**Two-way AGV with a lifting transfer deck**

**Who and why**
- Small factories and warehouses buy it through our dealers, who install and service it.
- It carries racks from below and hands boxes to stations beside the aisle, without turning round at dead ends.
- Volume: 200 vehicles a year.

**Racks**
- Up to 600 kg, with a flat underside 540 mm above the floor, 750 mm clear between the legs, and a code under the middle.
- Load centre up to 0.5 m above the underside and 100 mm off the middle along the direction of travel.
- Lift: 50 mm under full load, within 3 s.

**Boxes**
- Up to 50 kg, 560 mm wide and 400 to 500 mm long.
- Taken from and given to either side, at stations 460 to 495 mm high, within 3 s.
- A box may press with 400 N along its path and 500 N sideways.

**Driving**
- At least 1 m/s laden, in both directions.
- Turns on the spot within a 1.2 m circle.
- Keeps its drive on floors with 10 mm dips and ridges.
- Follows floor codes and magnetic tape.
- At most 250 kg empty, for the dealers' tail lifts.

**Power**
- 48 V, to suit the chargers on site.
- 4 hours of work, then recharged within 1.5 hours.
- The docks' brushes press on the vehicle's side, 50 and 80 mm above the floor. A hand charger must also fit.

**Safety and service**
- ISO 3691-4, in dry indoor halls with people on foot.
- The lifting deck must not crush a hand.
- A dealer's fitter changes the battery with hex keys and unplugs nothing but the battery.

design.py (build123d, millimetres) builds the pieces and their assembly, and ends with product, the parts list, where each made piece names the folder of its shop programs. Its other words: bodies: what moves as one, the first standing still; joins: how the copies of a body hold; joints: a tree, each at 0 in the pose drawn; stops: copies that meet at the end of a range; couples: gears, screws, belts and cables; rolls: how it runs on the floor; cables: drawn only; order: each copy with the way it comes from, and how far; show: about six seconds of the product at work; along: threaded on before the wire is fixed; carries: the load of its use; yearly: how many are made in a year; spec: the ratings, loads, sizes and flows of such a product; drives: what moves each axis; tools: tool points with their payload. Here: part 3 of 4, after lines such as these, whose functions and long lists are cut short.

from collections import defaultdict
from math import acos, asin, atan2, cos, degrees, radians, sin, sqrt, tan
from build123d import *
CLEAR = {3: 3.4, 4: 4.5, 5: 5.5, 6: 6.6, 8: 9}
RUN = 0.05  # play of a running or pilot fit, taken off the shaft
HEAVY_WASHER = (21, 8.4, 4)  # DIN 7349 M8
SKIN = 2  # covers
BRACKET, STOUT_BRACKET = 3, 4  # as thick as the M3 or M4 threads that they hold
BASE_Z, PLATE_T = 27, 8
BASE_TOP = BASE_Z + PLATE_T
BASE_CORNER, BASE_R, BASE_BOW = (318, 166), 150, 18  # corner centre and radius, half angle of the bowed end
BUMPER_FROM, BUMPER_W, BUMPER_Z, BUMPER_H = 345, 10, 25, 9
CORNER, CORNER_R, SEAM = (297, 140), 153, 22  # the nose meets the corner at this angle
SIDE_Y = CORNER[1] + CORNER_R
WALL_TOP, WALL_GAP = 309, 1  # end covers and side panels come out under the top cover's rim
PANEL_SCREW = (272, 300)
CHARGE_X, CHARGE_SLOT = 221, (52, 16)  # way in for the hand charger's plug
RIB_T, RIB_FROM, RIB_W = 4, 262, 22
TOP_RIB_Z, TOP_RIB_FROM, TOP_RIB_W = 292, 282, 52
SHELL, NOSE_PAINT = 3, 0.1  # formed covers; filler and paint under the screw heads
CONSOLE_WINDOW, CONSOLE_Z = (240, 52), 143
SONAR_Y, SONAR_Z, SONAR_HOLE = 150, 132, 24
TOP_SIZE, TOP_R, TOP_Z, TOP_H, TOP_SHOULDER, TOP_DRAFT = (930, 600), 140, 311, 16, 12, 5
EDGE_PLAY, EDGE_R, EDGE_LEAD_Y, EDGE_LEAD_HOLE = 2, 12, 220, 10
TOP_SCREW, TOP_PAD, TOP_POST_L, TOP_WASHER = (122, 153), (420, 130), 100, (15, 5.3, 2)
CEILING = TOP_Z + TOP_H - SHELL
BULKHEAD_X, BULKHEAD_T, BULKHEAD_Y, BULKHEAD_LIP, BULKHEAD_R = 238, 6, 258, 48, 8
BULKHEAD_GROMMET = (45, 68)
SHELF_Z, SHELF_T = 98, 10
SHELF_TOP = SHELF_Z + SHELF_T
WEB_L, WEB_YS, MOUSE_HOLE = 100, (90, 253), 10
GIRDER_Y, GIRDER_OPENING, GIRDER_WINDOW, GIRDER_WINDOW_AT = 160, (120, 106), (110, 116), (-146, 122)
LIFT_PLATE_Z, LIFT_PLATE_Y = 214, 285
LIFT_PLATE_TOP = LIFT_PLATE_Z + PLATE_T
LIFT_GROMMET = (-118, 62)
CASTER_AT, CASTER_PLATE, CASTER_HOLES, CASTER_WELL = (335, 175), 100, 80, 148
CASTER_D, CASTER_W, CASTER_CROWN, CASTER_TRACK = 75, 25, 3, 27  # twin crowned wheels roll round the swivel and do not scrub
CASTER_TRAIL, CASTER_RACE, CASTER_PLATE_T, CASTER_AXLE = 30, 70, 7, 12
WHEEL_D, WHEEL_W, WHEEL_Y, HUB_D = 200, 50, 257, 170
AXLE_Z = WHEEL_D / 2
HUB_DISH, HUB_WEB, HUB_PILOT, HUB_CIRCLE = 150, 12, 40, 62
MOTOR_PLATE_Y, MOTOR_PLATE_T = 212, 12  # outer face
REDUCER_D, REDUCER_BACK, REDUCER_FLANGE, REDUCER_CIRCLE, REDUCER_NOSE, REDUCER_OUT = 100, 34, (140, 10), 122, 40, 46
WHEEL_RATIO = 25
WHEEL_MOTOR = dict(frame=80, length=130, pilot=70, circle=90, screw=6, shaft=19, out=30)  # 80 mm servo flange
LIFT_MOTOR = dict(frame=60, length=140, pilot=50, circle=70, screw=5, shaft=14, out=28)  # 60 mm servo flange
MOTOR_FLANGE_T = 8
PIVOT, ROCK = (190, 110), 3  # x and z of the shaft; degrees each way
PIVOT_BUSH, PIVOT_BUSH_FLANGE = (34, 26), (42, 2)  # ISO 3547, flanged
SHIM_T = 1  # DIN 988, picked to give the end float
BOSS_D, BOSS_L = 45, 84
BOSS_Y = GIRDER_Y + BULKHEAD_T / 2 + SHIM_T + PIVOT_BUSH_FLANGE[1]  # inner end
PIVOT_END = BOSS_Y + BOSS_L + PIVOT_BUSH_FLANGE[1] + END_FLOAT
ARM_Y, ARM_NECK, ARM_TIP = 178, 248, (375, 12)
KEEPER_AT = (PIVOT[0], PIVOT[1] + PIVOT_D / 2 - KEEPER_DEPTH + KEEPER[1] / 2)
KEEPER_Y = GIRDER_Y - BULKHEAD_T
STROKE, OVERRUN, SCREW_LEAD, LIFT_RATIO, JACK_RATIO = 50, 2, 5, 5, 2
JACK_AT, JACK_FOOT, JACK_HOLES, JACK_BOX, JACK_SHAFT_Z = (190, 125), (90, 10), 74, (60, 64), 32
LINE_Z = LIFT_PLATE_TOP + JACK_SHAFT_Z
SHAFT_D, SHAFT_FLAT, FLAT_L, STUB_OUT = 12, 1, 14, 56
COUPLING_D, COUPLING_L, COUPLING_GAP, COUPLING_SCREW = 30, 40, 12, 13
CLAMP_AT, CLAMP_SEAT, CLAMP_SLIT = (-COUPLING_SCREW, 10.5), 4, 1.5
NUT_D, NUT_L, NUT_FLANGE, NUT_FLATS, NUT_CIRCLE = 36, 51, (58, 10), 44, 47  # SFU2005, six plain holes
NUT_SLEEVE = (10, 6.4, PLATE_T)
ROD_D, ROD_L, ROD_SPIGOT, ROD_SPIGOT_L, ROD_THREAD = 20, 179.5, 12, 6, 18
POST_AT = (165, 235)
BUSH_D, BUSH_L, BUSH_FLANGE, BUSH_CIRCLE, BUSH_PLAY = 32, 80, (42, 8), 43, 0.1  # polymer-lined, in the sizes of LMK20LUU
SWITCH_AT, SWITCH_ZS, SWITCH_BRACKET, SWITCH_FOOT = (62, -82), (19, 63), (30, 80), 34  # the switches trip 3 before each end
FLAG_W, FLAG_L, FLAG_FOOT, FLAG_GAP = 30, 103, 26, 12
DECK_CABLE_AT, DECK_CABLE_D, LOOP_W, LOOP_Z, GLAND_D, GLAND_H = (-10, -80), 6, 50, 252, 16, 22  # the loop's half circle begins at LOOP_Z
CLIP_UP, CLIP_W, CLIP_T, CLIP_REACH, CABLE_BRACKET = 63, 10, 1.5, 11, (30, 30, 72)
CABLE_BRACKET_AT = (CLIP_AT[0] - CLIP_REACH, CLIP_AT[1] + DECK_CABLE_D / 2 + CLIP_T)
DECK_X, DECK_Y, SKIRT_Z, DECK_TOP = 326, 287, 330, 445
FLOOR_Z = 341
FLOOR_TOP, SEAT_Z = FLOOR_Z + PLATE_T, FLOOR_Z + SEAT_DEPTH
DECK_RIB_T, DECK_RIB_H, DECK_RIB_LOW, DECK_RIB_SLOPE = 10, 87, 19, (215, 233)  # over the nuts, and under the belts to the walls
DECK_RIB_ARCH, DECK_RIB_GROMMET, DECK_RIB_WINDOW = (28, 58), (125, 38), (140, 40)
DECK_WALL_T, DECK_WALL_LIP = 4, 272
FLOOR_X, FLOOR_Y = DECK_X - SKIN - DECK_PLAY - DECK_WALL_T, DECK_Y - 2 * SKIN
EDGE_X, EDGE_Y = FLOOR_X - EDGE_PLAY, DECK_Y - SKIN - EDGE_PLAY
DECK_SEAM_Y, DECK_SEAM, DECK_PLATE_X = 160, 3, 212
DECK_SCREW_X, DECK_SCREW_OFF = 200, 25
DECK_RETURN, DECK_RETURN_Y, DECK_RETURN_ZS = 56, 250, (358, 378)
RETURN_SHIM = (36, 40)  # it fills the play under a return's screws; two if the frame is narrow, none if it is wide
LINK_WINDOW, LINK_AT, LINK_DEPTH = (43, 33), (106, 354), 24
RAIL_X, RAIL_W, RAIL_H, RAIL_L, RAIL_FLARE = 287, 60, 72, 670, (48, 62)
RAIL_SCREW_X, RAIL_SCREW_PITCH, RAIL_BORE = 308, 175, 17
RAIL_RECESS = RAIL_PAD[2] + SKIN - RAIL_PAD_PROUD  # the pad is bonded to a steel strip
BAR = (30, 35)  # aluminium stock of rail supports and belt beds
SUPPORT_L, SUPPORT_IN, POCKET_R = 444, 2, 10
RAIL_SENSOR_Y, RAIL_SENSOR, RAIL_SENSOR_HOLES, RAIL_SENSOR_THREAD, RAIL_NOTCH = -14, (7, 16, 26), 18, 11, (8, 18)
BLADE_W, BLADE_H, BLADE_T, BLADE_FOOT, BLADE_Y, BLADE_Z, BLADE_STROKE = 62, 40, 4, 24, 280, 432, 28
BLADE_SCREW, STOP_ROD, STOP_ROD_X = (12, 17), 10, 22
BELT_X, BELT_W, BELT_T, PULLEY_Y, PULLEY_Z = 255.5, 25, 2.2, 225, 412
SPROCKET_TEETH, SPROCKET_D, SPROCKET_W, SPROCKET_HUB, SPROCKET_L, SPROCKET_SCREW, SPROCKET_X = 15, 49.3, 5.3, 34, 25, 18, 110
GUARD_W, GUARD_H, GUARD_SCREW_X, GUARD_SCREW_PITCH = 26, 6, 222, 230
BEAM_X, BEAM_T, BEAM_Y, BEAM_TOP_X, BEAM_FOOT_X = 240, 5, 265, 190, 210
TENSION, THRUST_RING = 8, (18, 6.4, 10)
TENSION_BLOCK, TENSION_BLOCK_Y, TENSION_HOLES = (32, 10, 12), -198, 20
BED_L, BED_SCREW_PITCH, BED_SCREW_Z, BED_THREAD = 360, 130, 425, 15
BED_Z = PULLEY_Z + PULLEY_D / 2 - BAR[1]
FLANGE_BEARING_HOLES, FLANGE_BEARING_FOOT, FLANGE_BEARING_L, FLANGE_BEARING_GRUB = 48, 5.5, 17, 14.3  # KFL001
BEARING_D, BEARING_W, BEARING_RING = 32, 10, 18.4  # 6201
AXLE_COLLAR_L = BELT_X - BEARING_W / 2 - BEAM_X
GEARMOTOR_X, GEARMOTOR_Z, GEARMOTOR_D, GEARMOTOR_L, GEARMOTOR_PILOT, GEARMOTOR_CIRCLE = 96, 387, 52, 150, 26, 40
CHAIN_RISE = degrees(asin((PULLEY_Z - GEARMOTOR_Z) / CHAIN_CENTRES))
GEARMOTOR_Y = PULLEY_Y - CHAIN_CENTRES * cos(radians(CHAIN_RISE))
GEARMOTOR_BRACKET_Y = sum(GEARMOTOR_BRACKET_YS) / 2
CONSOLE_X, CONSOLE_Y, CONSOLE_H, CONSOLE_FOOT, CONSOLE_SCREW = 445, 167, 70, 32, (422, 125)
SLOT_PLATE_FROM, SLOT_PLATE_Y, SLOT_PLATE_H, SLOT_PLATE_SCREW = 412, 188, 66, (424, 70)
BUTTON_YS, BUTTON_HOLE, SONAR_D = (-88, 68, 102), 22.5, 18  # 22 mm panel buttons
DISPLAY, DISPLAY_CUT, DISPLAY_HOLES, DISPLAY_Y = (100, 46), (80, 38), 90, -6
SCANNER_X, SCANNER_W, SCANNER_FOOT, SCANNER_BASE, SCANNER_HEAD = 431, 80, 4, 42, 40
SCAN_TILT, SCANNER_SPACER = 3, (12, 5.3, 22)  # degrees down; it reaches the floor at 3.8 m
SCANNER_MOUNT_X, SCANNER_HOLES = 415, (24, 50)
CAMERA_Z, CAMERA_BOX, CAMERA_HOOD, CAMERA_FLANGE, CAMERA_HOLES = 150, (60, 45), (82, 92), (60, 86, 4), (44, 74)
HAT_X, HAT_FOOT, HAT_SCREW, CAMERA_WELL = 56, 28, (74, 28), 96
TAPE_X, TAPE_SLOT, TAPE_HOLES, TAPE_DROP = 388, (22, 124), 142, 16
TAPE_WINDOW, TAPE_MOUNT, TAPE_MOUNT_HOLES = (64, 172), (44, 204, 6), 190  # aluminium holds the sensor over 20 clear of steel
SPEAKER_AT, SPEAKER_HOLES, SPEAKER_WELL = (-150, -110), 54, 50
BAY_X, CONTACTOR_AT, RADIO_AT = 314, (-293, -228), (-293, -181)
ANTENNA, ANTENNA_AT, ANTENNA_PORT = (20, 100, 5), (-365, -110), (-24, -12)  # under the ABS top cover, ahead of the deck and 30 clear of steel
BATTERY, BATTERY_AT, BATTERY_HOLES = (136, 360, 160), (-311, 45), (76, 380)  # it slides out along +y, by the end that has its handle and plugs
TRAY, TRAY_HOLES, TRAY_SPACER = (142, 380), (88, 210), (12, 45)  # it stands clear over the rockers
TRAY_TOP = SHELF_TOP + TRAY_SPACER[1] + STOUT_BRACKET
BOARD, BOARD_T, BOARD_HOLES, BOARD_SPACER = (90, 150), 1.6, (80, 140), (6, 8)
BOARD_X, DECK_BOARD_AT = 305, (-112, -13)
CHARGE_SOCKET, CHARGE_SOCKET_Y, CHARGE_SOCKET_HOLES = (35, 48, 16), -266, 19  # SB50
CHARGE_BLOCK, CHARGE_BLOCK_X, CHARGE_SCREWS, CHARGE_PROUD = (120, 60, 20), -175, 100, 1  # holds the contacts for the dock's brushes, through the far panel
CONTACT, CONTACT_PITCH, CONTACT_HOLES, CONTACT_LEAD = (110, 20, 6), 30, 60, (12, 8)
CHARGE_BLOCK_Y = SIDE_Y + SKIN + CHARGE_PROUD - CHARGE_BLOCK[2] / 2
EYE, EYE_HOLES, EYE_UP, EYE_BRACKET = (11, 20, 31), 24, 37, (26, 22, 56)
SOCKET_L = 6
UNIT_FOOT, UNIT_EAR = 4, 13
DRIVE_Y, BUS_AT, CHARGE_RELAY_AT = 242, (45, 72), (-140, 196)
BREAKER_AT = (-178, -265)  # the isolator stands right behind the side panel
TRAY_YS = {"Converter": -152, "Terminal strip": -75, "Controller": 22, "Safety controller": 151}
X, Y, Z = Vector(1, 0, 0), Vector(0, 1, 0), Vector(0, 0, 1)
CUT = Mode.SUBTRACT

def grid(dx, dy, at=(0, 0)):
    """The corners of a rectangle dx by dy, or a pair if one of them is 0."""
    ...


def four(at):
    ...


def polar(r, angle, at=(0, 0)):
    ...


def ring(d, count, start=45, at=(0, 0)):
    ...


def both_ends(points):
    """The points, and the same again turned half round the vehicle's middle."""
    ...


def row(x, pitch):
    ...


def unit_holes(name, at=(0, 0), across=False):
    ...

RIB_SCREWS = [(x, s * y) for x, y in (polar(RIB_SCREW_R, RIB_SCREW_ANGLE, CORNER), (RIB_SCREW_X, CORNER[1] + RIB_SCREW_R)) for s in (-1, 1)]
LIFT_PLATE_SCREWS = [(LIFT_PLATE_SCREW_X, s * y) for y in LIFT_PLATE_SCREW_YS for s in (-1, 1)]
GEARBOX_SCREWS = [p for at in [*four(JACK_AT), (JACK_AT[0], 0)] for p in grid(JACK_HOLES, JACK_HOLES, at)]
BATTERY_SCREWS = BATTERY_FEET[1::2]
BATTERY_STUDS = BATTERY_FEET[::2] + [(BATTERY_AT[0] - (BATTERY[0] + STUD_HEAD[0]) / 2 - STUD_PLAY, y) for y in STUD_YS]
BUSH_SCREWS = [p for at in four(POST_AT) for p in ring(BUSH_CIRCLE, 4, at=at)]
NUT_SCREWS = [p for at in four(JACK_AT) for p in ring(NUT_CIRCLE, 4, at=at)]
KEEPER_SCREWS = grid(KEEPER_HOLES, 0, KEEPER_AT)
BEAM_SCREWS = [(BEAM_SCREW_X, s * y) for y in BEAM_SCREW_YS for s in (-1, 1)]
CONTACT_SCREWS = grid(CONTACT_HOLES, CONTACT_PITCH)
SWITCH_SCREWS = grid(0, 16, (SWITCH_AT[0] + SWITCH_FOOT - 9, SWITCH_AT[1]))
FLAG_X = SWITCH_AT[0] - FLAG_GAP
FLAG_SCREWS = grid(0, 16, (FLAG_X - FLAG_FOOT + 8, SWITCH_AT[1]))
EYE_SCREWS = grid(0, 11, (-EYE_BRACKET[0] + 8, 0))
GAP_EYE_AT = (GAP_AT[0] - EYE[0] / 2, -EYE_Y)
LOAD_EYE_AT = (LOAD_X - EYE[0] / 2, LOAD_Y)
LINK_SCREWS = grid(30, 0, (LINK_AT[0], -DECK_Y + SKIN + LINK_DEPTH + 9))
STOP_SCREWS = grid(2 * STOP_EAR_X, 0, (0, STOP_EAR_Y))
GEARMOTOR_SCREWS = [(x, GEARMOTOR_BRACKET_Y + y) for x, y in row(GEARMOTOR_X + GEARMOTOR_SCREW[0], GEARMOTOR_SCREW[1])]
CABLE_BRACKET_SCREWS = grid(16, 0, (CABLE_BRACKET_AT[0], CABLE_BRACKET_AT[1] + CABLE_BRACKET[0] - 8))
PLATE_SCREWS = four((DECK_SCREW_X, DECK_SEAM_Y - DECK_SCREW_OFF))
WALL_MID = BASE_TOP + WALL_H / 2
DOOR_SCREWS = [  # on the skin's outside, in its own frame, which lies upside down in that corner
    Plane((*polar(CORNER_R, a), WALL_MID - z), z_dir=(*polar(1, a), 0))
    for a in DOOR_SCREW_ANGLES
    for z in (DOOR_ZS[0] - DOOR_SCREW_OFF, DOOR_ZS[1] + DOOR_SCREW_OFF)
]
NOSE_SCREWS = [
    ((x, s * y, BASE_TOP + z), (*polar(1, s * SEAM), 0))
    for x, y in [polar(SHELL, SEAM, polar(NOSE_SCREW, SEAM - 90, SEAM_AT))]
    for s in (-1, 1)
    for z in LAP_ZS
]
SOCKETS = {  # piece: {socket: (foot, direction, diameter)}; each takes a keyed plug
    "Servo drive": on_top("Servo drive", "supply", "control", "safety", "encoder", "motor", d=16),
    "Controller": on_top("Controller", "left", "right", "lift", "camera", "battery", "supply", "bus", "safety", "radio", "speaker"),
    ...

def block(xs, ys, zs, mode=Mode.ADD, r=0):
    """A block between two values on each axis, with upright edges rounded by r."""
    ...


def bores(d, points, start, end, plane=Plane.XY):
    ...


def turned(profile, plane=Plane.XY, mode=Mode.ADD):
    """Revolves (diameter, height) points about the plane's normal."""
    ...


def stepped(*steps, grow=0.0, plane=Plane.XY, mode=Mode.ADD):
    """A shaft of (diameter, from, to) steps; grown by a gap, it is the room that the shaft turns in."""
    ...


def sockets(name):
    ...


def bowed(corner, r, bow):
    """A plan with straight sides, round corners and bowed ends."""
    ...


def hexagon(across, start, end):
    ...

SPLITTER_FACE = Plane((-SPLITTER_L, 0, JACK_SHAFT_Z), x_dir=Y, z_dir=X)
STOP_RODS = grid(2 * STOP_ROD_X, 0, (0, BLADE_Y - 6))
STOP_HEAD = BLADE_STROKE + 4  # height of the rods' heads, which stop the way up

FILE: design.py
def make_charge_socket():
    width, length, height = CHARGE_SOCKET
    with BuildPart() as part:
        block(width, length, (0, height), r=2)
        for s in (-1, 1):
            block((s * 1, s * (width / 2 - 2)), (-length / 2, 15 - length / 2), (2, height - 2), CUT)
        bores(CLEAR[3], grid(CHARGE_SOCKET_HOLES, 0), 0, height)
        sockets("Charge socket")
    return part.part


def make_antenna():
    """Its adhesive back is z = 0."""
    width, length, t = ANTENNA
    with BuildPart() as part:
        block(width, length, (-t, 0), r=4)
        sockets("Antenna")
    return part.part


def make_bumper():
    with BuildPart() as part:
        extrude(bowed(BASE_CORNER, BASE_R + BUMPER_W, BASE_BOW), amount=BUMPER_H, dir=Z)
        fillet(part.edges().filter_by(Axis.Z, reverse=True), 4)
        extrude(bowed(BASE_CORNER, BASE_R, BASE_BOW), amount=BUMPER_H, dir=Z, mode=CUT)
        split(bisect_by=Plane.YZ.offset(BUMPER_FROM))
        sockets("Bumper")
    return part.part


def make_deck_edge():
    """The bumper's section, stood on end and made up as a closed frame"""
    with BuildPart() as part:
        block(2 * EDGE_X, 2 * EDGE_Y, (0, BUMPER_W), r=EDGE_R)
        block(2 * (EDGE_X - BUMPER_H), 2 * (EDGE_Y - BUMPER_H), (0, BUMPER_W), CUT, r=EDGE_R - BUMPER_H)
        fillet(part.edges().group_by(Axis.Z)[-1], 4)
        sockets("Deck edge")
    return part.part


SCANNER_SCREWS = grid(*SCANNER_HOLES, (SCANNER_MOUNT_X - SCANNER_X, 0))


def make_scanner():
    """It hangs head down on its adjusting foot, and looks a little towards the floor."""
    low, lean = -SCANNER_BASE - SCANNER_HEAD, Plane.XY.offset(-SCANNER_FOOT).rotated((0, SCAN_TILT, 0))
    with BuildPart() as part:
        block(SCANNER_W - 6, SCANNER_W - 6, (-2 * SCANNER_FOOT, 0), r=6)
        with BuildSketch(lean):
            RectangleRounded(SCANNER_W, SCANNER_W, 8)
        extrude(amount=-SCANNER_BASE)
        turned([(0, -SCANNER_BASE), (60, -SCANNER_BASE), (74, low + 6), (74, low), (0, low)], lean)
        bores(5, SCANNER_SCREWS, -10, 0)
        sockets("Scanner")
    return part.part


def make_camera():
    (side, high), (hood, reach) = CAMERA_BOX, CAMERA_HOOD
    with BuildPart() as part:
        block(*CAMERA_FLANGE[:2], (0, CAMERA_FLANGE[2]), r=3)
        block(side, side, (0, high), r=4)
        turned([(0, high), (side - 4, high), (hood - 8, high + 22), (hood - 4, reach), (hood - 8, reach), (hood - 12, high + 23), (side - 8, high + 3), (26, high + 3), (26, high + 14), (0, high + 14)])
        bores(CLEAR[4], grid(*CAMERA_HOLES), 0, CAMERA_FLANGE[2])
        sockets("Camera")
    return part.part


def make_tape_sensor():
    with BuildPart() as part:
        block(28, TAPE_HOLES + 14, (0, UNIT_FOOT), r=3)
        block(TAPE_SLOT[0] - 2, TAPE_SLOT[1] - 2, (-TAPE_DROP, 16), r=4)
        bores(CLEAR[4], grid(0, TAPE_HOLES), 0, UNIT_FOOT)
        sockets("Tape sensor")
    return part.part


def make_speaker():
    with BuildPart() as part:
        block(SPEAKER_HOLES + 12, SPEAKER_HOLES + 12, (0, UNIT_FOOT), r=6)
        turned([(0, UNIT_FOOT), (58, UNIT_FOOT), (34, 16), (34, 26), (0, 26)])
        turned([(0, 0), (SPEAKER_WELL, 0), (16, 12), (0, 12)], mode=CUT)
        bores(CLEAR[4], grid(SPEAKER_HOLES, SPEAKER_HOLES), 0, UNIT_FOOT)
        sockets("Speaker")
    return part.part


def make_button(name, *head):
    """The panel's face is z = 0."""
    with BuildPart() as part:
        stepped((22, -14, 0), (19, -24, -14), (28, 0, 3), *head)
        fillet(part.edges().sort_by(Axis.Z)[-1], 1.5)
        sockets(name)
    return part.part


def make_brake_key():
    with BuildPart() as part:
        add(make_button("Brake key", (22, 3, 12)))
        block(2, 9, (2, 12), CUT)
    return part.part


def make_display():
    with BuildPart() as part:
        block(*DISPLAY, (0, 5), r=4)
        block(DISPLAY_CUT[0] - 8, DISPLAY_CUT[1] - 4, (4, 5), CUT)
        block(DISPLAY_CUT[0] - 1, DISPLAY_CUT[1] - 1, (-18, 0))
        bores(CLEAR[3], grid(DISPLAY_HOLES, 0), 0, 5)
        sockets("Display")
    return part.part


def make_sonar():
    with BuildPart() as part:
        stepped((SONAR_D, -20, 14))
        hexagon(22, 0, 3)
        sockets("Sonar")
    return part.part


def make_lift_switch():
    with BuildPart() as part:
        stepped((8, 2 - BRACKET - FLAG_GAP, 16))
        hexagon(13, 0, 4)
        sockets("Lift switch")
    return part.part


def make_eye(name, lens):
    with BuildPart() as part:
        block((0, EYE[0]), EYE[1], EYE[2])
        stepped((8, 0, 1), plane=Plane(X * EYE[0] / 2 + lens, z_dir=lens))
        bores(CLEAR[3], grid(0, EYE_HOLES), 0, EYE[0], Plane.YZ)
        sockets(name)
    return part.part


def make_rail_sensor():
    with BuildPart() as part:
        block((-RAIL_SENSOR[0], 0), *RAIL_SENSOR[1:])
        bores(CLEAR[3], grid(0, RAIL_SENSOR_HOLES), -RAIL_SENSOR[0], 0, Plane.YZ)
        sockets("Rail sensor")
    return part.part


def make_data_link():
    high = LINK_AT[1] - FLOOR_TOP + LINK_WINDOW[1] / 2 + 2
    with BuildPart() as part:
        block(LINK_WINDOW[0] + 4, (3, LINK_DEPTH), (-PLATE_T, high))
        block(LINK_WINDOW[0] + 4, (LINK_DEPTH, LINK_DEPTH + 16), (0, UNIT_FOOT))
        bores(CLEAR[4], grid(30, 0, (0, LINK_DEPTH + 9)), 0, UNIT_FOOT)
        sockets("Data link")
    return part.part

# ---- Where every copy stands, what carries it, and the order in which it goes in
# Set screws, and the screws of wheels, casters, rockers, lift, stops and rails, go in with medium threadlocker.
places, bodies, joins, order = defaultdict(list), defaultdict(list), [], []
joints, couples, stops, drives = [], [], [], []
HERE, TURNED = Location(), Rot(Z=180)
ENDS = {"rear": HERE, "front": TURNED}
SIDES = {"left": HERE, "right": TURNED}


def put(name, locations, body="frame"):
    first = len(places[name]) + 1
    places[name] += locations if isinstance(locations, list) else [locations]
    names = [f"{name}-{k}" for k in range(first, len(places[name]) + 1)]
    bodies[body] += names
    return names


def seats(points, level=0, plane=Plane.XY, at=HERE):
    """Places at points of a plane, with z along its normal."""
    return [at * plane.location * Pos(x, y, level) for x, y in points]


def upright(y, x=0, z=0):
    """The place of a plate that is drawn with x along the vehicle and y up."""
    return Pos(x, y, z) * Rot(X=90)


def screws(size, locations, body="frame", kind="Cap"):
    return put(f"{kind} screw {size}", locations, body)


def spot(at, *point):
    return [round(v, 3) for v in (at * Pos(*point)).position]


def heading(at, way):
    return [round(v, 4) for v in (at * Pos(way)).position - at.position]


def fit(steps, names, way=Z, travel=60, at=HERE):
    steps.append({"put": names, "from": heading(at, way), "travel": travel})
    return names


def drive_in(steps, names, travel=45):
    """Screws, washers and nuts come along their own axis."""
    name, _, number = names[0].rpartition("-")
    return fit(steps, names, Z, travel, places[name][int(number) - 1])


def bench(steps, group, own, way=Z, travel=300, at=HERE):
    steps.append({"group": group, "steps": own})
    fit(steps, [f"@{group}"], way, travel, at)


def join(how, first, *others):
    joins.extend([first, other, how] for other in others)


def joint(name, kind, on, moves, at, axis, **more):
    joints.append({"name": name, "type": kind, "on": on, "moves": moves, "at": list(at), "axis": list(axis), **more})


def geared(follower, driver, ratio, first, second):
    couples.append({"follows": follower, "drive": driver, "ratio": ratio, "between": [first, second], "unit": True})


def mount_unit(steps, name, at, length=10):
    fit(steps, put(name, at), travel=120)
    drive_in(steps, screws(f"M4x{length}", seats(unit_holes(name), UNIT_FOOT, at=at)))


def mount_board(steps, at, body="frame"):
    fit(steps, put("Board spacer", seats(grid(*BOARD_HOLES), at=at), body), travel=100)
    fit(steps, put("Node board", at * Pos(Z=BOARD_SPACER[1]), body), travel=100)
    drive_in(steps, screws("M3x16", seats(grid(*BOARD_HOLES), BOARD_SPACER[1] + BOARD_T, at=at), body))


def frame():
    """The weldment. It is tacked upside down on a flat table, so the lips and girders lie flush under the lift plate."""
    (base,) = fit(order, put("Base plate", Pos(Z=BASE_Z)))
    girders = fit(order, put("Girder", [upright(s * GIRDER_Y) for s in (1, -1)]), travel=200)
    join("weld", base, *girders)  # MIG fillets
    for end, bulkhead, deck, ys in ((HERE, "Rear bulkhead", "Rear shelf", WEB_YS[:1]), (TURNED, "Bulkhead", "Shelf", WEB_YS)):
        (wall,) = fit(order, put(bulkhead, end * Pos(BULKHEAD_X, 0, BASE_TOP)), travel=200)
        webs = fit(order, put("Web", [end * upright(s * y, BULKHEAD_X, BASE_TOP) for y in ys for s in (-1, 1)]), X, 120, end)
        (shelf,) = fit(order, put(deck, end * Pos(Z=SHELF_Z)), travel=150)
        join("weld", base, wall, *webs)
        join("weld", shelf, wall, *webs)
        join("weld", wall, *webs, *girders)
    fit(order, put("Rocker shaft", Pos(PIVOT[0], 0, PIVOT[1]) * Rot(Z=90)), Y, 2 * PIVOT_END)
    order.append({"put": put("Keeper", upright(KEEPER_Y, *KEEPER_AT)), "path": [[0, 0, 20], [-60, 0, 0], [0, 0, 100]]})
    drive_in(order, screws("M6x12", seats(KEEPER_SCREWS, BULKHEAD_T / 2, at=upright(KEEPER_Y))))


def caster(x, y, body):
    k, at = len(places["Caster plate"]) + 1, Pos(x, y, SHELF_Z)
    parts = put("Caster plate", at, body) + put("Caster fork", at, f"caster {k}")
    joint(f"swivel {k}", "hinge", body, f"caster {k}", (x, y, SHELF_Z - 16), Z)
    for _, wheel_y in grid(0, CASTER_TRACK, (x, y)):
        wheel, axle = f"caster wheel {len(places['Caster wheel']) + 1}", (x - CASTER_TRAIL, wheel_y, CASTER_D / 2)
        parts += put("Caster wheel", Pos(*axle), wheel)
        joint(wheel, "hinge", f"caster {k}", wheel, axle, Y)
    fit(order, parts, -Z, 110)
    drive_in(order, screws("M8x16", seats(grid(CASTER_HOLES, CASTER_HOLES), CASTER_PLATE_T, at=at * Rot(X=180)), body))


def base_fittings():
    """What lies on the base plate."""
    for end in ENDS.values():
        rings = put("Bulkhead grommet", seats(grid(2 * BULKHEAD_GROMMET[0], 0, (0, BULKHEAD_GROMMET[1])), BULKHEAD_X - BULKHEAD_T, Plane.YZ, end))
        fit(order, rings, -X, 20, end)
        own, at, top = [], end * Pos(TAPE_X, 0, BASE_TOP), TAPE_MOUNT[2]
        fit(own, put("Tape mount", at))
        fit(own, put("Tape sensor", at * Pos(Z=top)))
        drive_in(own, screws("M4x10", seats(grid(0, TAPE_HOLES), top + UNIT_FOOT, at=at), kind="Button"))
        bench(order, f"tape sensor {len(places['Tape mount'])}", own, travel=20)
        drive_in(order, screws("M4x12", seats(grid(0, TAPE_MOUNT_HOLES), top, at=at)), 15)
        mount_board(order, end * Pos(BOARD_X, 0, BASE_TOP))
    mount_unit(order, "Breaker", Pos(*BREAKER_AT, BASE_TOP))
    mount_unit(order, "Charge relay", Pos(*CHARGE_RELAY_AT, BASE_TOP))
    fit(order, put("Speaker", Pos(*SPEAKER_AT, BASE_TOP)))
    drive_in(order, screws("M4x10", seats(grid(SPEAKER_HOLES, SPEAKER_HOLES, SPEAKER_AT), BASE_TOP + UNIT_FOOT)))
    own, hung = [], Pos(Z=CAMERA_Z) * Rot(X=180)
    fit(own, put("Camera", hung))
    fit(own, put("Camera bracket", [end * Pos(Z=BASE_TOP) for end in ENDS.values()]), travel=130)
    drive_in(own, screws("M4x8", seats(grid(*CAMERA_HOLES), CAMERA_FLANGE[2], at=hung)), 12)
    bench(order, "floor camera", own, travel=200)
    drive_in(order, screws("M5x10", seats(four(HAT_SCREW), BASE_TOP + STOUT_BRACKET)))


def charging():
    at = Pos(CHARGE_X, CHARGE_SOCKET_Y, BASE_TOP)
    fit(order, put("Charge socket", at), -Y, 80)
    drive_in(order, screws("M3x20", seats(grid(CHARGE_SOCKET_HOLES, 0), CHARGE_SOCKET[2], at=at)))
    own, (_, height, t) = [], CHARGE_BLOCK
    face = Plane((CHARGE_BLOCK_X, CHARGE_BLOCK_Y + t / 2, BASE_TOP + height / 2), x_dir=-X, z_dir=Y).location
    fit(own, put("Charge block", face))
    drive_in(own, put("Charge contact", [face * turn * Pos(Y=CONTACT_PITCH / 2) for turn in (HERE, TURNED)]))
    drive_in(own, screws("M3x25", seats(CONTACT_SCREWS, t, at=face * Rot(X=180))))
    bench(order, "charge block", own, Y, 70)
    holes = grid(CHARGE_SCREWS, 0, (CHARGE_BLOCK_X, CHARGE_BLOCK_Y))
    drive_in(order, put("Washer M6", seats(holes, BASE_TOP + height)))
    drive_in(order, screws("M6x70", seats(holes, BASE_TOP + height + 1.6)), 80)


def drive_module(side, s):
    """A rocker with its motor and wheel. It slides onto its shaft from the side, and then gets its caster."""
    rocker, wheel, rotor, own, out = f"{side} rocker", f"{side} wheel", f"{side} rotor", [], Y * s
    outward = lambda x, y, z: Plane((x, s * y, z), x_dir=-X * s, z_dir=out).location  # z outward, y up
    at, eye = outward(0, MOTOR_PLATE_Y, AXLE_Z), outward(PIVOT[0], BOSS_Y, PIVOT[1])
    face = at * Pos(Z=-REDUCER_BACK)
    (boss,) = fit(own, put("Rocker boss", eye, rocker))
    (arm,) = fit(own, put("Caster arm", upright(s * ARM_Y), rocker), -out)
    (plate,) = fit(own, put("Motor plate", upright(s * (MOTOR_PLATE_Y - MOTOR_PLATE_T / 2), z=AXLE_Z), rocker), out)
    (platform,) = fit(own, put("Caster platform", Pos(CASTER_AT[0], s * CASTER_AT[1], SHELF_Z), rocker), -Z)
    join("weld", boss, arm, plate)  # MIG fillets, both sides
    join("weld", arm, platform)
    for end in (eye * Rot(X=180), eye * Pos(Z=BOSS_L)):
        join("press", boss, *drive_in(own, put("Pivot bush", end, rocker)))
    _, output, sun = fit(own, put("Reducer housing", at, rocker) + put("Reducer output", at, wheel) + put("Reducer input", face, rotor), out)
    drive_in(own, screws("M8x20", seats(ring(REDUCER_CIRCLE, 8, 22.5), REDUCER_FLANGE[1], at=at), rocker))
    case, shaft = fit(own, put("Wheel motor", face, rocker) + put("Wheel rotor", face, rotor), -out)
    drive_in(own, screws("M6x20", seats(ring(WHEEL_MOTOR["circle"], 4), MOTOR_FLANGE_T, at=face * Rot(X=180)), rocker))
    rim = []
    (hub,) = fit(rim, put("Wheel hub", at * Pos(Z=REDUCER_OUT), wheel))
    (tyre,) = fit(rim, put("Tyre", at * Pos(Z=WHEEL_Y - MOTOR_PLATE_Y), wheel), out)
    bench(own, f"{side} wheel", rim, out, 60)
    drive_in(own, screws("M8x25", seats(ring(HUB_CIRCLE, 6, 0), REDUCER_OUT + HUB_WEB, at=at), wheel))
    join("press", hub, tyre)
    drive_in(order, put("Pivot shim", eye * Pos(Z=-PIVOT_BUSH_FLANGE[1] - SHIM_T)), 100)
    bench(order, f"{side} drive", own, out, 280)
    cap = outward(PIVOT[0], PIVOT_END, PIVOT[1])
    drive_in(order, put("Shaft cap", cap))
    drive_in(order, screws("M8x20", cap * Pos(Z=PLATE_T)))
    joint(rocker, "hinge", "frame", rocker, spot(eye, 0, 0, BOSS_L / 2), Y, range=[-ROCK, ROCK])  # the floor sets it
    joint(wheel, "hinge", rocker, wheel, (0, s * WHEEL_Y, AXLE_Z), Y)
    joint(rotor, "hinge", rocker, rotor, spot(face, 0, 0, -20), Y)
    geared(rotor, wheel, WHEEL_RATIO, sun, output)
    stops.extend({"joint": rocker, "at": end, "between": [plate, other]} for end, other in ((-ROCK, "Base plate-1"), (ROCK, "Lift plate-1")))
    drives.append({"joint": wheel, "by": [case, shaft], "rated": 54, "peak": 130, "speed": 720, "brake": True})
    caster(CASTER_AT[0], s * CASTER_AT[1], rocker)
    caster(-CASTER_AT[0], s * CASTER_AT[1], "frame")


def coupling(steps, at, body, way, shaft):
    """Its set screw bears on the jack's flat, and its slit hub clamps the round shaft."""
    join("clamp", *fit(steps, put("Coupling", at, body), way, 30), shaft)
    return body, at


def jack(steps, piece, hand, at, stubs, way):
    """A jack with its screw, its nut and its input stubs, slid along the plate onto its coupling.
    hand 1 has the bevel wheel under the pinions: seen from its end, a stub turns as the screw does; hand -1, type B, against it."""
    name, foot, kind = f"screw {sum(body.startswith('screw') for body in bodies) + 1}", Pos(*at, LIFT_PLATE_TOP), "" if hand > 0 else " B"
    turn = Rot(Z=-90) if piece == "Corner jack" and at[1] < 0 else HERE
    parts = put(piece + kind, foot * turn) + put("Jack screw" + kind, foot, name) + put("Ball nut" + kind, Pos(*at, SEAT_Z), "deck")
    inputs = {body: put("Jack stub" + kind, Pos(*at, LINE_Z) * Rot(Z=toward), body)[0] for body, toward in stubs.items()}
    fit(steps, parts + list(inputs.values()), way, 30)
    joint(name, "hinge", "frame", name, (*at, LINE_Z), Z)
    geared(name, "lift", -360 / SCREW_LEAD, parts[1], parts[2])
    for body, toward in stubs.items():
        geared(body, name, JACK_RATIO * hand * round(sum(polar(1, toward))), inputs[body], parts[1])


def lift():
    """Built on its plate. The left corner jack and the right end jack are of type B, so all four screws turn the same way
    and the two link shafts against each other. The nuts are wound up against a level gauge before the couplings are clamped."""
    own, hubs = [], []
    fit(own, put("Lift plate", Pos(Z=LIFT_PLATE_Z)))
    box, gear = Pos(JACK_AT[0], 0, LIFT_PLATE_TOP), []
    face = box * SPLITTER_FACE.location
    _, cross, sun = fit(gear, put("Splitter housing", box) + put("Splitter shaft", Pos(JACK_AT[0], 0, LINE_Z) * Rot(Z=90), "cross shaft") + put("Splitter input", face, "lift rotor"))
    case, shaft = fit(gear, put("Lift motor", face) + put("Lift rotor", face, "lift rotor"), -X)
    drive_in(gear, screws("M5x20", seats(ring(LIFT_MOTOR["circle"], 4), MOTOR_FLANGE_T, at=face * Rot(X=180))))
    bench(own, "lift gearmotor", gear, travel=80)
    joint("lift", "slide", "frame", "deck", (0, 0, FLOOR_Z), Z, range=[-OVERRUN, STROKE + OVERRUN])
    joint("cross shaft", "hinge", "frame", "cross shaft", (JACK_AT[0], 0, LINE_Z), Y)
    joint("lift rotor", "hinge", "frame", "lift rotor", spot(face, 0, 0, -20), X)
    for side, s in (("left", 1), ("right", -1)):
        y, link, reach = s * JACK_AT[1], f"{side} link", STUB_OUT + COUPLING_GAP / 2
        shaft_name = f"Link shaft-{len(places['Link shaft']) + 1}"
        hubs.append(coupling(own, Pos(JACK_AT[0], y - s * reach, LINE_Z) * Rot(Z=90 * s), "cross shaft", Y * s, cross))
        jack(own, "Corner jack", -s, (JACK_AT[0], y), {"cross shaft": -90 * s, link: 180}, Y * s)
        hubs.append(coupling(own, Pos(JACK_AT[0] - reach, y, LINE_Z), link, -X, shaft_name))
        fit(own, put("Link shaft", Pos(0, y, LINE_Z), link), -X, 30)
        hubs.append(coupling(own, Pos(reach - JACK_AT[0], y, LINE_Z) * TURNED, link, -X, shaft_name))
        jack(own, "End jack", s, (-JACK_AT[0], y), {link: 0}, -X)
        joint(link, "hinge", "frame", link, (JACK_AT[0] - 22, y, LINE_Z), X)
    geared("lift rotor", "cross shaft", LIFT_RATIO, sun, cross)  # the couples run from deck to motor; the power runs the other way
    drive_in(own, screws("M6x16", seats(GEARBOX_SCREWS, LIFT_PLATE_TOP + JACK_FOOT[1])))
    for body, at in hubs:
        drive_in(own, screws("M5x8", at * Pos(COUPLING_SCREW, 0, SHAFT_D / 2 - SHAFT_FLAT + 8), body, "Set"))
        drive_in(own, screws("M4x12", at * Pos(*CLAMP_AT, CLAMP_SEAT), body))
    for turn in SIDES.values():
        fit(own, put("Nut plate", [Pos(*at, SEAT_Z - NUT_FLANGE[1] - PLATE_T) * turn for at in four(JACK_AT)], "deck"), Y, 30, turn)
    drive_in(own, screws("M6x16", seats([p for at in four(JACK_AT) for p in grid(0, NUT_CIRCLE, at)], SEAT_Z), "deck"))
    fit(own, put("Flange bush", seats(four(POST_AT), LIFT_PLATE_TOP)))
    drive_in(own, screws("M5x16", seats(BUSH_SCREWS, LIFT_PLATE_TOP + BUSH_FLANGE[1])))
    foot = SEAT_Z - ROD_L
    fit(own, put("Guide rod", seats(four(POST_AT), foot), "deck"), travel=170)
    collars = fit(own, put("Stop collar", seats(four(POST_AT), foot - PLATE_T), "deck"), -Z)
    rod_screws(own, seats(four(POST_AT), PLATE_T - foot, at=Rot(X=180)), "deck")
    stops.append({"joint": "lift", "at": STROKE + OVERRUN, "between": [collars[0], "Lift plate-1"]})
    stops.append({"joint": "lift", "at": -OVERRUN, "between": ["Ball nut-1", "End jack-1"]})
    drives.append({"joint": "lift", "by": [case, shaft], "rated": 10000, "peak": 20000, "speed": 20, "brake": True})
    fit(own, put("Plate grommet", seats(both_ends([LIFT_GROMMET]), LIFT_PLATE_Z)), travel=20)
    fit(own, put("Switch bracket", Pos(*SWITCH_AT, LIFT_PLATE_TOP)))
    drive_in(own, screws("M4x10", seats(SWITCH_SCREWS, LIFT_PLATE_TOP + BRACKET)))
    drive_in(own, put("Lift switch", seats([(SWITCH_AT[1], LIFT_PLATE_TOP + z) for z in SWITCH_ZS], SWITCH_AT[0] + BRACKET, Plane.YZ)), 18)
    fit(own, put("Cable bracket", Pos(*CABLE_BRACKET_AT, LIFT_PLATE_TOP) * Rot(Z=90)), travel=90)
    drive_in(own, screws("M4x10", seats(CABLE_BRACKET_SCREWS, LIFT_PLATE_TOP + STOUT_BRACKET)))
    clip = Pos(*CABLE_BRACKET_AT, LIFT_PLATE_TOP + CLIP_UP) * Rot(X=90)
    drive_in(own, put("Cable clip", clip), 20)
    drive_in(own, screws("M4x6", clip * Pos(Z=CLIP_T), kind="Button"), 20)
    bench(order, "lift", own, travel=200)
    drive_in(order, put("Wide washer M6", seats(both_ends(LIFT_PLATE_SCREWS), LIFT_PLATE_TOP)))
    drive_in(order, screws("M6x16", seats(both_ends(LIFT_PLATE_SCREWS), LIFT_PLATE_TOP + 1.6)))


def rod_screws(steps, locations, body):
    drive_in(steps, put("Heavy washer M8", locations, body))
    drive_in(steps, screws("M8x20", [at * Pos(Z=HEAVY_WASHER[2]) for at in locations], body))


def electrics():
    for at in (Pos(0, DRIVE_Y), TURNED * Pos(0, DRIVE_Y), Pos(-JACK_AT[0], 0) * Rot(Z=90)):
        mount_unit(order, "Servo drive", Pos(Z=LIFT_PLATE_TOP) * at)
    mount_unit(order, "Bus block", Pos(*BUS_AT, LIFT_PLATE_TOP))
    for name, at in (("Contactor", CONTACTOR_AT), ("Radio", RADIO_AT)):
        mount_unit(order, name, Pos(*at, SHELF_TOP))
    drive_in(order, put("Battery stud", seats(BATTERY_STUDS, SHELF_TOP)))
    for end, outer in zip(ENDS.values(), ("Brake key", "Push button")):
        own, face = [], end * Plane((CONSOLE_X, 0, CONSOLE_Z), x_dir=Y, z_dir=X).location
        fit(own, put("Console", end * Pos(CONSOLE_X, 0, SHELF_TOP)))
        buttons = seats([(y, 0) for y in BUTTON_YS], at=face)
        drive_in(own, put("Stop button", buttons[0]) + put("Push button", buttons[1]) + put(outer, buttons[2]))
        fit(own, put("Button nut", [at * Pos(Z=-BRACKET - 6) for at in buttons]), -X, 40, end)
        drive_in(own, put("Display", face * Pos(DISPLAY_Y, 0)))
        drive_in(own, screws("M3x10", seats(grid(DISPLAY_HOLES, 0, (DISPLAY_Y, 0)), 5, at=face), kind="Button"))
        drive_in(own, put("Sonar", seats(grid(2 * SONAR_Y, 0, (0, SONAR_Z - CONSOLE_Z)), at=face)))
        bench(order, f"console {len(places['Console'])}", own, X, 80, end)
        drive_in(order, screws("M5x10", seats(grid(0, 2 * CONSOLE_SCREW[1], (CONSOLE_SCREW[0], 0)), SHELF_TOP + BRACKET, at=end)))
        fit(order, put("Slot plate", end * Pos(Z=SHELF_TOP + CONSOLE_H)))
        drive_in(order, screws("M3x6", seats(grid(0, 2 * SLOT_PLATE_SCREW[1], (SLOT_PLATE_SCREW[0], 0)), SHELF_TOP + CONSOLE_H + SKIN, at=end), kind="Button"))
    own, bay = [], grid(*TRAY_HOLES, (BAY_X, 0))
    fit(order, put("Tray spacer", seats(bay, SHELF_TOP)))
    fit(own, put("Tray", Pos(BAY_X, 0, TRAY_TOP - STOUT_BRACKET)))
    for name, y in TRAY_YS.items():
        mount_unit(own, name, Pos(BAY_X, y, TRAY_TOP), 8)
    bench(order, "tray", own, travel=200)
    drive_in(order, screws("M5x60", seats(bay, TRAY_TOP)), 70)


def weld_nuts(steps, d, sheet, locations, body="frame"):
    join("weld", sheet, *drive_in(steps, put(f"Weld nut M{d}", locations, body), 15))


DOOR_AT = TURNED * Pos(Z=WALL_MID) * Rot(X=180) * Pos(*CORNER)


def covers():
    """Each end cover slides out under the top cover once its nose and the side panels are off."""
    laps = [Plane(at, z_dir=way).offset(-SHELL - SKIN).location * Rot(X=180) for at, way in NOSE_SCREWS]
    for label, end in ENDS.items():
        join("glue", "Base plate-1", *fit(order, put("Bumper", end * Pos(Z=BUMPER_Z)), X, 170, end))  # self-adhesive foot
        own, far = [], "Door skin" if label == "front" else "Corner skin"
        (low,) = fit(own, put("Bottom rib", end * Pos(Z=BASE_TOP)))
        first, second = (end * Pos(Z=WALL_MID) * flip * Pos(*CORNER) for flip in (HERE, Rot(X=180)))
        skins = fit(own, put("Corner skin", first) + put(far, second), X, 60, end)
        for skin, s, pair in zip(skins, (1, -1), (laps[2:], laps[:2])):
            weld_nuts(own, 4, skin, [end * at for at in pair])
            weld_nuts(own, 4, skin, [end * Pos(PANEL_SCREW[0], s * (SIDE_Y - SKIN), PANEL_SCREW[1]) * Rot(X=90 * s)])
        for seat in DOOR_SCREWS if far == "Door skin" else []:
            weld_nuts(own, 4, skins[1], DOOR_AT * seat.offset(-SKIN - RUN).location * Rot(X=180))
        (high,) = fit(own, put("Top rib", end * Pos(Z=TOP_RIB_Z)))
        for skin in skins:
            join("weld", skin, low, high)  # stitch welds inside
        holes, hung = grid(*SCANNER_HOLES, (SCANNER_MOUNT_X, 0)), TOP_RIB_Z - SCANNER_SPACER[2]
        fit(own, put("Scanner spacer", seats(holes, hung, at=end)), -Z)
        fit(own, put("Scanner", end * Pos(SCANNER_X, 0, hung)), -Z)
        drive_in(own, screws("M5x35", seats(holes, TOP_RIB_Z + RIB_T, at=end), kind="Button"))
        bench(order, f"{label} cover", own, X, 260, end)
        drive_in(order, screws("M5x10", seats(RIB_SCREWS, BASE_TOP + RIB_T, at=end)))
    fit(order, put("Cover post", seats(four(TOP_SCREW), LIFT_PLATE_TOP)))
    fit(order, put("Cover washer", seats(four(TOP_SCREW), LIFT_PLATE_TOP + TOP_POST_L)))
    own = []
    (cover,) = fit(own, put("Top cover", Pos(Z=TOP_Z)))
    join("glue", cover, *fit(own, put("Pad", seats(four(TOP_PAD), CEILING)), -Z))
    join("glue", cover, *fit(own, put("Antenna", Pos(*ANTENNA_AT, CEILING)), -Z))  # acrylic foam tape
    join("glue", cover, *fit(own, put("Deck edge", Pos(Z=TOP_Z + TOP_H))))  # self-adhesive foot, laid to a template
    bench(order, "top cover", own, travel=120)
    drive_in(order, screws("M5x12", seats(four(TOP_SCREW), TOP_Z + TOP_H), kind="Button"))


def battery():
    """It slides in from the far side when all else is in place. To change it: side panel, door, five plugs and its two screws."""
    fit(order, put("Battery", Pos(*BATTERY_AT, SHELF_TOP)), Y, 480)
    drive_in(order, screws("M5x10", seats(BATTERY_SCREWS, SHELF_TOP + UNIT_FOOT)), 20)
    fit(order, put("Battery door", DOOR_AT), Y, 60)
    for seat in DOOR_SCREWS:
        drive_in(order, screws("M4x8", DOOR_AT * seat.offset(SKIN).location, kind="Button"))


def service_covers():
    """They go on last and come off first, with top cover and deck in place."""
    for end in ENDS.values():
        fit(order, put("Nose", end), X, 80, end)
        for at, way in NOSE_SCREWS:
            drive_in(order, screws("M4x10", end * Plane(at, z_dir=way).offset(NOSE_PAINT).location, kind="Button"))
    for name, turn in (("Charge panel", HERE), ("Side panel", TURNED)):
        at = turn * Pos(0, -SIDE_Y - SKIN, BASE_TOP + WALL_GAP)
        tilt = {"at": spot(at, 0, SKIN / 2, -3), "axis": heading(turn, X), "angle": 6}
        order.append({"put": put(name, at), "turn": tilt, "path": [[0, 0, 8], heading(turn, -Y * 60)]})
        drive_in(order, screws("M4x8", seats(grid(2 * PANEL_SCREW[0], 0, (0, PANEL_SCREW[1])), SIDE_Y + SKIN, Plane.XZ, turn), kind="Button"))


def eye(name, at):
    own = []
    fit(own, put("Sensor bracket", at, "deck"))
    fit(own, put(name, at * Pos(Z=EYE_UP), "deck"), X, 30, at)
    drive_in(own, screws("M3x16", seats(grid(0, EYE_HOLES, (0, EYE_UP)), EYE[0], Plane.YZ, at), "deck"))
    bench(order, f"sensor {len(places['Sensor bracket'])}", own, travel=110)
    drive_in(order, screws("M4x8", seats(EYE_SCREWS, BRACKET, at=at), "deck"))


def deck_frame():
    own = []
    (floor,) = fit(own, put("Deck floor", Pos(Z=FLOOR_Z), "deck"))
    ribs = fit(own, put("Deck rib", [upright(s * JACK_AT[1], z=FLOOR_TOP) for s in (-1, 1)], "deck"))
    join("weld", floor, *ribs)  # the fillets stop 15 short of the arches, clear of the nuts' washers
    for end in ENDS.values():
        side = []
        (wall,) = fit(side, put("Deck wall", end * Pos(FLOOR_X, 0, SKIRT_Z), "deck"))
        weld_nuts(side, 8, wall, seats(row(RAIL_SCREW_X, RAIL_SCREW_PITCH), DECK_WALL_T - DECK_TOP, at=end * Rot(X=180)), "deck")
        bench(own, wall.lower(), side, X, 60, end)
        join("weld", wall, floor, *ribs)
    fit(own, put("Lift flag", Pos(FLAG_X, SWITCH_AT[1], FLOOR_Z) * Rot(Y=180), "deck"), -Z)
    drive_in(own, screws("M4x10", [Pos(x, y, FLOOR_Z - BRACKET) * Rot(X=180) for x, y in FLAG_SCREWS], "deck"))
    # Leads pass only at the front; the rear holes stay open, as the chain turns close to one of them.
    rings = [upright(y + DECK_RIB_T / 2, x, FLOOR_TOP + DECK_RIB_GROMMET[1]) for x, y in four((DECK_RIB_GROMMET[0], JACK_AT[1]))[:2]]
    drive_in(own, put("Rib grommet", rings, "deck"), 20)
    fit(own, put("Gland", Pos(*DECK_CABLE_AT, FLOOR_TOP), "deck"), travel=20)
    bench(order, "deck frame", own, travel=180)
    rod_screws(order, seats(four(POST_AT), FLOOR_TOP), "deck")  # with the deck down, where the bushes are nearest
    drive_in(order, put("Nut sleeve", seats(NUT_SCREWS, SEAT_Z), "deck"))
    drive_in(order, put("Wide washer M6", seats(NUT_SCREWS, SEAT_Z + NUT_SLEEVE[2]), "deck"))
    drive_in(order, screws("M6x30", seats(NUT_SCREWS, SEAT_Z + NUT_SLEEVE[2] + 1.6), "deck"))


def flange_bearing(steps, x, s):
    """A bearing of the belt shaft on the face at x, looking towards -s; returns the place of its set screw."""
    at, ears = Plane((x, PULLEY_Y, PULLEY_Z), x_dir=-Y * s, z_dir=-X * s).location, grid(FLANGE_BEARING_HOLES, 0)
    drive_in(steps, put("Flange bearing", at, "deck") + put("Flange bearing ring", at, "belt shaft"))
    drive_in(steps, put("Washer M5", seats(ears, FLANGE_BEARING_FOOT, at=at), "deck"))
    drive_in(steps, screws("M5x12", seats(ears, FLANGE_BEARING_FOOT + 1, at=at), "deck"))
    return Pos(x - s * FLANGE_BEARING_GRUB, PULLEY_Y, PULLEY_Z - (SHAFT_D - RUN) / 2 - 5) * Rot(X=180)


def sprocket(steps, at, body, travel):
    (name,) = fit(steps, put("Sprocket", at * Pos(X=SPROCKET_X), body), X, travel)
    drive_in(steps, screws("M6x10", at * Pos(SPROCKET_X + SPROCKET_SCREW, 0, SHAFT_D / 2 - SHAFT_FLAT + 10), body, "Set"))
    return name

def conveyor():
    """It is built and its belts are tensioned on the bench; it goes in, and comes out for a new belt, as one."""
    own, shaft_at, on_flat = [], Pos(0, PULLEY_Y, PULLEY_Z), SHAFT_D / 2 - SHAFT_FLAT
    fit(own, put("Belt shaft", shaft_at, "belt shaft"))
    driven = sprocket(own, shaft_at, "belt shaft", 180)
    drive, nose = [], Pos(GEARMOTOR_X, GEARMOTOR_Y, GEARMOTOR_Z)
    face = nose * Plane.YZ.location
    fit(drive, put("Gearmotor bracket", Pos(GEARMOTOR_X, GEARMOTOR_BRACKET_Y, FLOOR_TOP), "deck"))
    grub = flange_bearing(drive, GEARMOTOR_X, 1)
    case, shaft = fit(drive, put("Gearmotor", face, "deck") + put("Gearmotor shaft", nose, "belt motor"), -X)
    drive_in(drive, screws("M4x12", seats(ring(GEARMOTOR_CIRCLE, 4), BEAM_T, at=face), "deck", "Button"))
    driver = sprocket(drive, Pos(0, GEARMOTOR_Y, GEARMOTOR_Z), "belt motor", 40)
    bench(own, "belt drive", drive, -X, 440)
    drive_in(own, screws("M4x5", grub, "belt shaft", "Set"), 20)
    for label, s in (("Rear", 1), ("Front", -1)):
        side, out = [], X * s
        fit(side, put(f"{label} beam", Pos(s * BEAM_X, 0, FLOOR_TOP), "deck"))
        grub = flange_bearing(side, s * (BEAM_X - BEAM_T), s)
        idle, roll = f"{label.lower()} idler", []
        axle = Plane((s * BEAM_X, -PULLEY_Y, PULLEY_Z), z_dir=out).location
        (idler,) = fit(roll, put("Idler", axle * Pos(Z=BELT_X - BEAM_X), idle))
        race = axle * Pos(Z=AXLE_COLLAR_L)
        outer, _ = drive_in(roll, put("Bearing outer ring", race, idle) + put("Bearing inner ring", race, "deck"))
        drive_in(roll, put("Circlip", race * Pos(Z=BEARING_W), idle))
        fit(roll, put("Idler axle", axle, "deck"), -out, 30)
        join("press", idler, outer)
        bench(side, idle, roll, out, 40)
        inside = axle * Rot(X=180) * Pos(Z=BEAM_T)
        drive_in(side, put("Thrust ring", inside, "deck"), 20)
        drive_in(side, screws("M6x25", inside * Pos(Z=THRUST_RING[2]), "deck"))
        drive_in(side, put("Wide washer M6", race * Pos(Z=BEARING_W), "deck"))
        drive_in(side, screws("M6x8", race * Pos(Z=BEARING_W + 1.6), "deck"))
        lug = Plane((s * (BEAM_X - BEAM_T), TENSION_BLOCK_Y, PULLEY_Z), x_dir=Z, z_dir=-out).location
        drive_in(side, put("Tension block", lug, "deck"))
        drive_in(side, screws("M4x16", seats(grid(TENSION_HOLES, 0), TENSION_BLOCK[2], at=lug), "deck"))
        tip = Pos(s * (BEAM_X - BEAM_T - TENSION_BLOCK[2] / 2), THRUST_RING[0] / 2 - PULLEY_Y, PULLEY_Z)
        drive_in(side, screws("M5x30", tip * Rot(X=-90) * Pos(Z=30), "deck", "Set"))
        turn = ENDS[label.lower()]
        fit(side, put("Belt bed", turn * Pos(BEAM_X, 0, BED_Z), "deck"))
        drive_in(side, screws("M5x16", [turn * Pos(BEAM_X - BEAM_T, y, BED_SCREW_Z) * Rot(Y=-90) for _, y in row(0, BED_SCREW_PITCH)], "deck"))
        bench(own, f"{label.lower()} beam", side, out, 70)
        drive_in(own, screws("M4x5", grub, "belt shaft", "Set"), 20)
        (pulley,) = fit(own, put("Belt pulley", shaft_at * Pos(X=s * BELT_X), "belt shaft"), out, 40)
        drive_in(own, screws("M5x16", shaft_at * Pos(s * BELT_X, 0, on_flat + 16), "belt shaft", "Set"))
        (belt,) = put("Belt", Pos(s * BELT_X, 0, PULLEY_Z), "deck")
        own.append({"put": [belt], "in_place": "wound"})  # endless: worked over the flanges from the open side, with the idler drawn in
        joint(idle, "hinge", "deck", idle, (s * BELT_X, -PULLEY_Y, PULLEY_Z), X)
        couples.append({"follows": idle, "drive": "belts", "between": [pulley, idler], "belt": belt})
    bench(order, "conveyor", own, travel=120)
    drive_in(order, screws("M6x12", seats(both_ends(BEAM_SCREWS), FLOOR_TOP + BEAM_T), "deck"), 100)
    drive_in(order, put("Washer M5", seats(GEARMOTOR_SCREWS, FLOOR_TOP + BEAM_T), "deck"))
    drive_in(order, screws("M5x12", seats(GEARMOTOR_SCREWS, FLOOR_TOP + BEAM_T + 1), "deck"))
    middle = Pos(SPROCKET_X + SPROCKET_W / 2, (PULLEY_Y + GEARMOTOR_Y) / 2, (PULLEY_Z + GEARMOTOR_Z) / 2)
    (chain,) = put("Chain", middle * Rot(X=CHAIN_RISE), "deck")
    order.append({"put": [chain], "in_place": "wound"})  # laid round both sprockets and closed by its clip link
    joint("belts", "hinge", "deck", "belt shaft", (0, PULLEY_Y, PULLEY_Z), X)
    joint("belt motor", "hinge", "deck", "belt motor", (GEARMOTOR_X, GEARMOTOR_Y, GEARMOTOR_Z), X)
    couples.append({"follows": "belts", "drive": "belt motor", "between": [driver, driven], "belt": chain})
    drives.append({"joint": "belt motor", "by": [case, shaft], "rated": 7, "peak": 10, "speed": 450})


def deck_fittings():
    fit(order, put("Camera", Pos(Z=FLOOR_TOP) * TURNED, "deck"), travel=110)
    drive_in(order, screws("M4x10", seats(grid(*CAMERA_HOLES), FLOOR_TOP + CAMERA_FLANGE[2]), "deck"), 12)
    mount_board(order, Pos(*DECK_BOARD_AT, FLOOR_TOP), "deck")
    eye("Load sensor", Pos(*LOAD_EYE_AT, FLOOR_TOP))
    for side, turn in SIDES.items():
        at, stop, own = turn * Pos(Z=FLOOR_TOP), f"{side} stop", []
        case, slider = fit(own, put("Stop actuator", at, "deck") + put("Stop slider", at, stop))
        fit(own, put("Stop blade", turn * Pos(0, BLADE_Y, BLADE_Z) * Rot(Z=-90), stop))
        drive_in(own, screws("M4x10", seats(grid(2 * BLADE_SCREW[0], 0, (0, BLADE_Y - BLADE_SCREW[1])), BLADE_Z + BLADE_T, at=turn), stop, "Button"))
        bench(order, stop, own, travel=130)
        drive_in(order, screws("M5x12", seats(STOP_SCREWS, 5, at=at), "deck"))
        joint(stop, "slide", "deck", stop, spot(turn, 0, STOP_RODS[0][1], FLOOR_TOP + STOP_HEAD), Z, range=[-BLADE_STROKE, 0])
        stops.extend({"joint": stop, "at": end, "between": [slider, case]} for end in (-BLADE_STROKE, 0))
        drives.append({"joint": stop, "by": [case, slider], "rated": 60, "peak": 90, "speed": 40})
        eye("Gap sensor", at * Pos(*GAP_EYE_AT))
        fit(order, put("Data link", at * Pos(LINK_AT[0], SKIN - DECK_Y), "deck"), -Y, 60, turn)
        drive_in(order, screws("M4x10", seats(LINK_SCREWS, UNIT_FOOT, at=at), "deck"))


def deck_covers():
    for turn in ENDS.values():
        fit(order, put("Deck cover", turn * Pos(0, -DECK_Y, SKIRT_Z), "deck"), travel=160)
        drive_in(order, screws("M4x8", seats(grid(2 * DECK_SCREW_X, 0, (0, -DECK_SEAM_Y - DECK_SCREW_OFF)), DECK_TOP, at=turn), "deck", "Button"))
    fit(order, put("Centre plate", Pos(Z=DECK_TOP - SKIN), "deck"))
    drive_in(order, screws("M4x8", seats(PLATE_SCREWS, DECK_TOP), "deck", "Button"))
    for turn in ENDS.values():
        for s in (-1, 1):
            shim = seats([(s * DECK_RETURN_Y, sum(DECK_RETURN_ZS) / 2)], FLOOR_X + DECK_WALL_T, Plane.YZ, turn)
            fit(order, put("Return shim", shim, "deck"), -Y * s, RETURN_SHIM[0] + 10, turn)
        drive_in(order, screws("M4x8", seats([(s * DECK_RETURN_Y, z) for s in (-1, 1) for z in DECK_RETURN_ZS], DECK_X, Plane.YZ, turn), "deck", "Button"))
        fit(order, put("Guard strip", turn * Pos(BEAM_X, 0, DECK_TOP - SKIN), "deck"))
        drive_in(order, screws("M4x12", seats(row(GUARD_SCREW_X, GUARD_SCREW_PITCH), DECK_TOP - SKIN + GUARD_H, at=turn), "deck", "Countersunk"))
        own, at = [], turn * Pos(RAIL_X + SUPPORT_IN, 0, DECK_TOP)
        sensor = at * Pos(RAIL_NOTCH[0], RAIL_SENSOR_Y, BAR[1] / 2)
        fit(own, put("Rail support", at, "deck"))
        fit(own, put("Rail sensor", sensor, "deck"), -X, 20, turn)
        drive_in(own, screws("M3x16", [sensor * Pos(-RAIL_SENSOR[0], 0, z) * Rot(Y=-90) for _, z in grid(0, RAIL_SENSOR_HOLES)], "deck", "Button"))
        bench(order, f"rail support {len(places['Rail support'])}", own, travel=40)
        fit(order, put("Rail", turn * Pos(RAIL_X, 0, DECK_TOP), "deck"))
        own, holes, seat = [], row(RAIL_SCREW_X, RAIL_SCREW_PITCH), DECK_TOP + RAIL_H - RAIL_RECESS
        drive_in(order, put("Rail sleeve", seats(holes, DECK_TOP + BAR[1], at=turn), "deck"))
        (strip,) = fit(own, put("Pad strip", turn * Pos(RAIL_X, 0, seat), "deck"))
        join("glue", strip, *fit(own, put("Rail pad", turn * Pos(RAIL_X, 0, seat + SKIN), "deck")))  # contact adhesive
        bench(order, strip.lower(), own, travel=40)
        drive_in(order, screws("M8x80", seats(holes, seat + SKIN, at=turn), "deck", "Button"), 90)


frame()
base_fittings()
drive_module("left", 1)
drive_module("right", -1)
charging()
lift()
electrics()
covers()
deck_frame()
conveyor()
deck_fittings()
deck_covers()
battery()
service_covers()


# ---- Harness
# Supply rails:
#   48 V, 40 A     battery > breaker > contactor > fused bus block > three servo drives (2 x 6 mm2; 2 x 2.5 mm2 to each drive)
#   48 V, 25 A     charge contacts (leads soldered on) > charge relay, open until docked > battery;
#                  charge socket > the battery's own fused charge input, so a hand charger also wakes a flat battery
#   24 V, 10 A     the breaker's 6 A way > converter > fused terminal strip > controller, safety controller and three node boards
#   5 V and 3.3 V  made on each node board, 0.1 A
# Each console has a stop button and a reset button. The front one's third button wakes the battery; the rear one has the brake key.
# Wheel and lift motors: their own servo drive, by a power cable with the brake's two cores and an encoder cable;
#   the controller commands each drive over CAN.
# Stop circuit, in two channels throughout: each stop button, bumper and scanner, and the deck edge, has its own input on the safety controller.
#   A safety cable to each drive carries its 24 V logic supply, safe torque off, the switched 24 V of its brake, and the
#   encoder's safe speed signal, by which the safety controller picks the scanners' fields for speed, direction and docking.
#   Scanner: every field begins at the bumper and spans the vehicle's width; the shortest, at rest, is 0.3 m long. The drives ramp down at
#   0.8 m/s2 (0.19 m of response and 0.99 m of ramp from full speed, in a field of 1.5 m) and feed the battery; then torque
#   goes off and the brakes fall in, at once if the ramp is missed. It drives on only after 2 s of clear field and a spoken warning.
#   After switching on, and after any stop with the field muted, it stands until a reset button is pressed.
#   Bumper: no ramp. Torque goes off and the brakes fall in within 30 ms (they must give 0.8 to 1.2 m/s2 laden). The field is muted only for the last 0.3 m of
#   docking, at a safely limited 0.08 m/s and 400 N of thrust: 2 mm to switch, 2.4 of response and 4 of braking, of the strip's 10.
#   Deck edge: the lift's torque goes off and its brake falls in within 30 ms: 2 mm to switch and under 1 to stop, of the strip's 10.
#   After a reset the lift may only rise until the edge is free.
#   Stop button: the scanner's ramp. After a stop button or bumper the contactor and the deck's 24 V drop too, until a reset button is pressed.
#   The contactor's mirror contact returns in its coil cable; if it has welded, no reset is taken.
#   Brake key: at rest and with torque off, it lifts both wheel brakes, also after a stop, so the vehicle can be pushed.
#   With a flat battery, a charger or a pack on the charge socket supplies it.
# End node boards: scanner data, tape sensor and display on CAN ports; sonars, lift switches and the charge relay's coil on device ports.
# Deck node board: belt motor on the motor port (held to 4.5 A by its driver, fused at 5 A); camera and data links on CAN ports; stop actuators,
#   gap, rail and load sensors on device ports. Its 24 V comes back to the terminal strip through the safety controller's relay output.
# Floor camera, radio, speaker, battery data: the controller. The antenna's coaxial lead comes down from the top cover to the radio's RP-SMA socket.
# The battery's five leads plug into its outer end and turn at once towards the middle bay; all other runs keep clear of its way out.
BEND = 4  # bend radius in diameters
POWER, SIGNAL, SAFETY = "orange rubber", "grey rubber", "yellow rubber"
TERMINALS = {name: {port: (Vector(foot) + way * SOCKET_L, way) for port, (foot, way, _) in ports.items()} for name, ports in SOCKETS.items()}
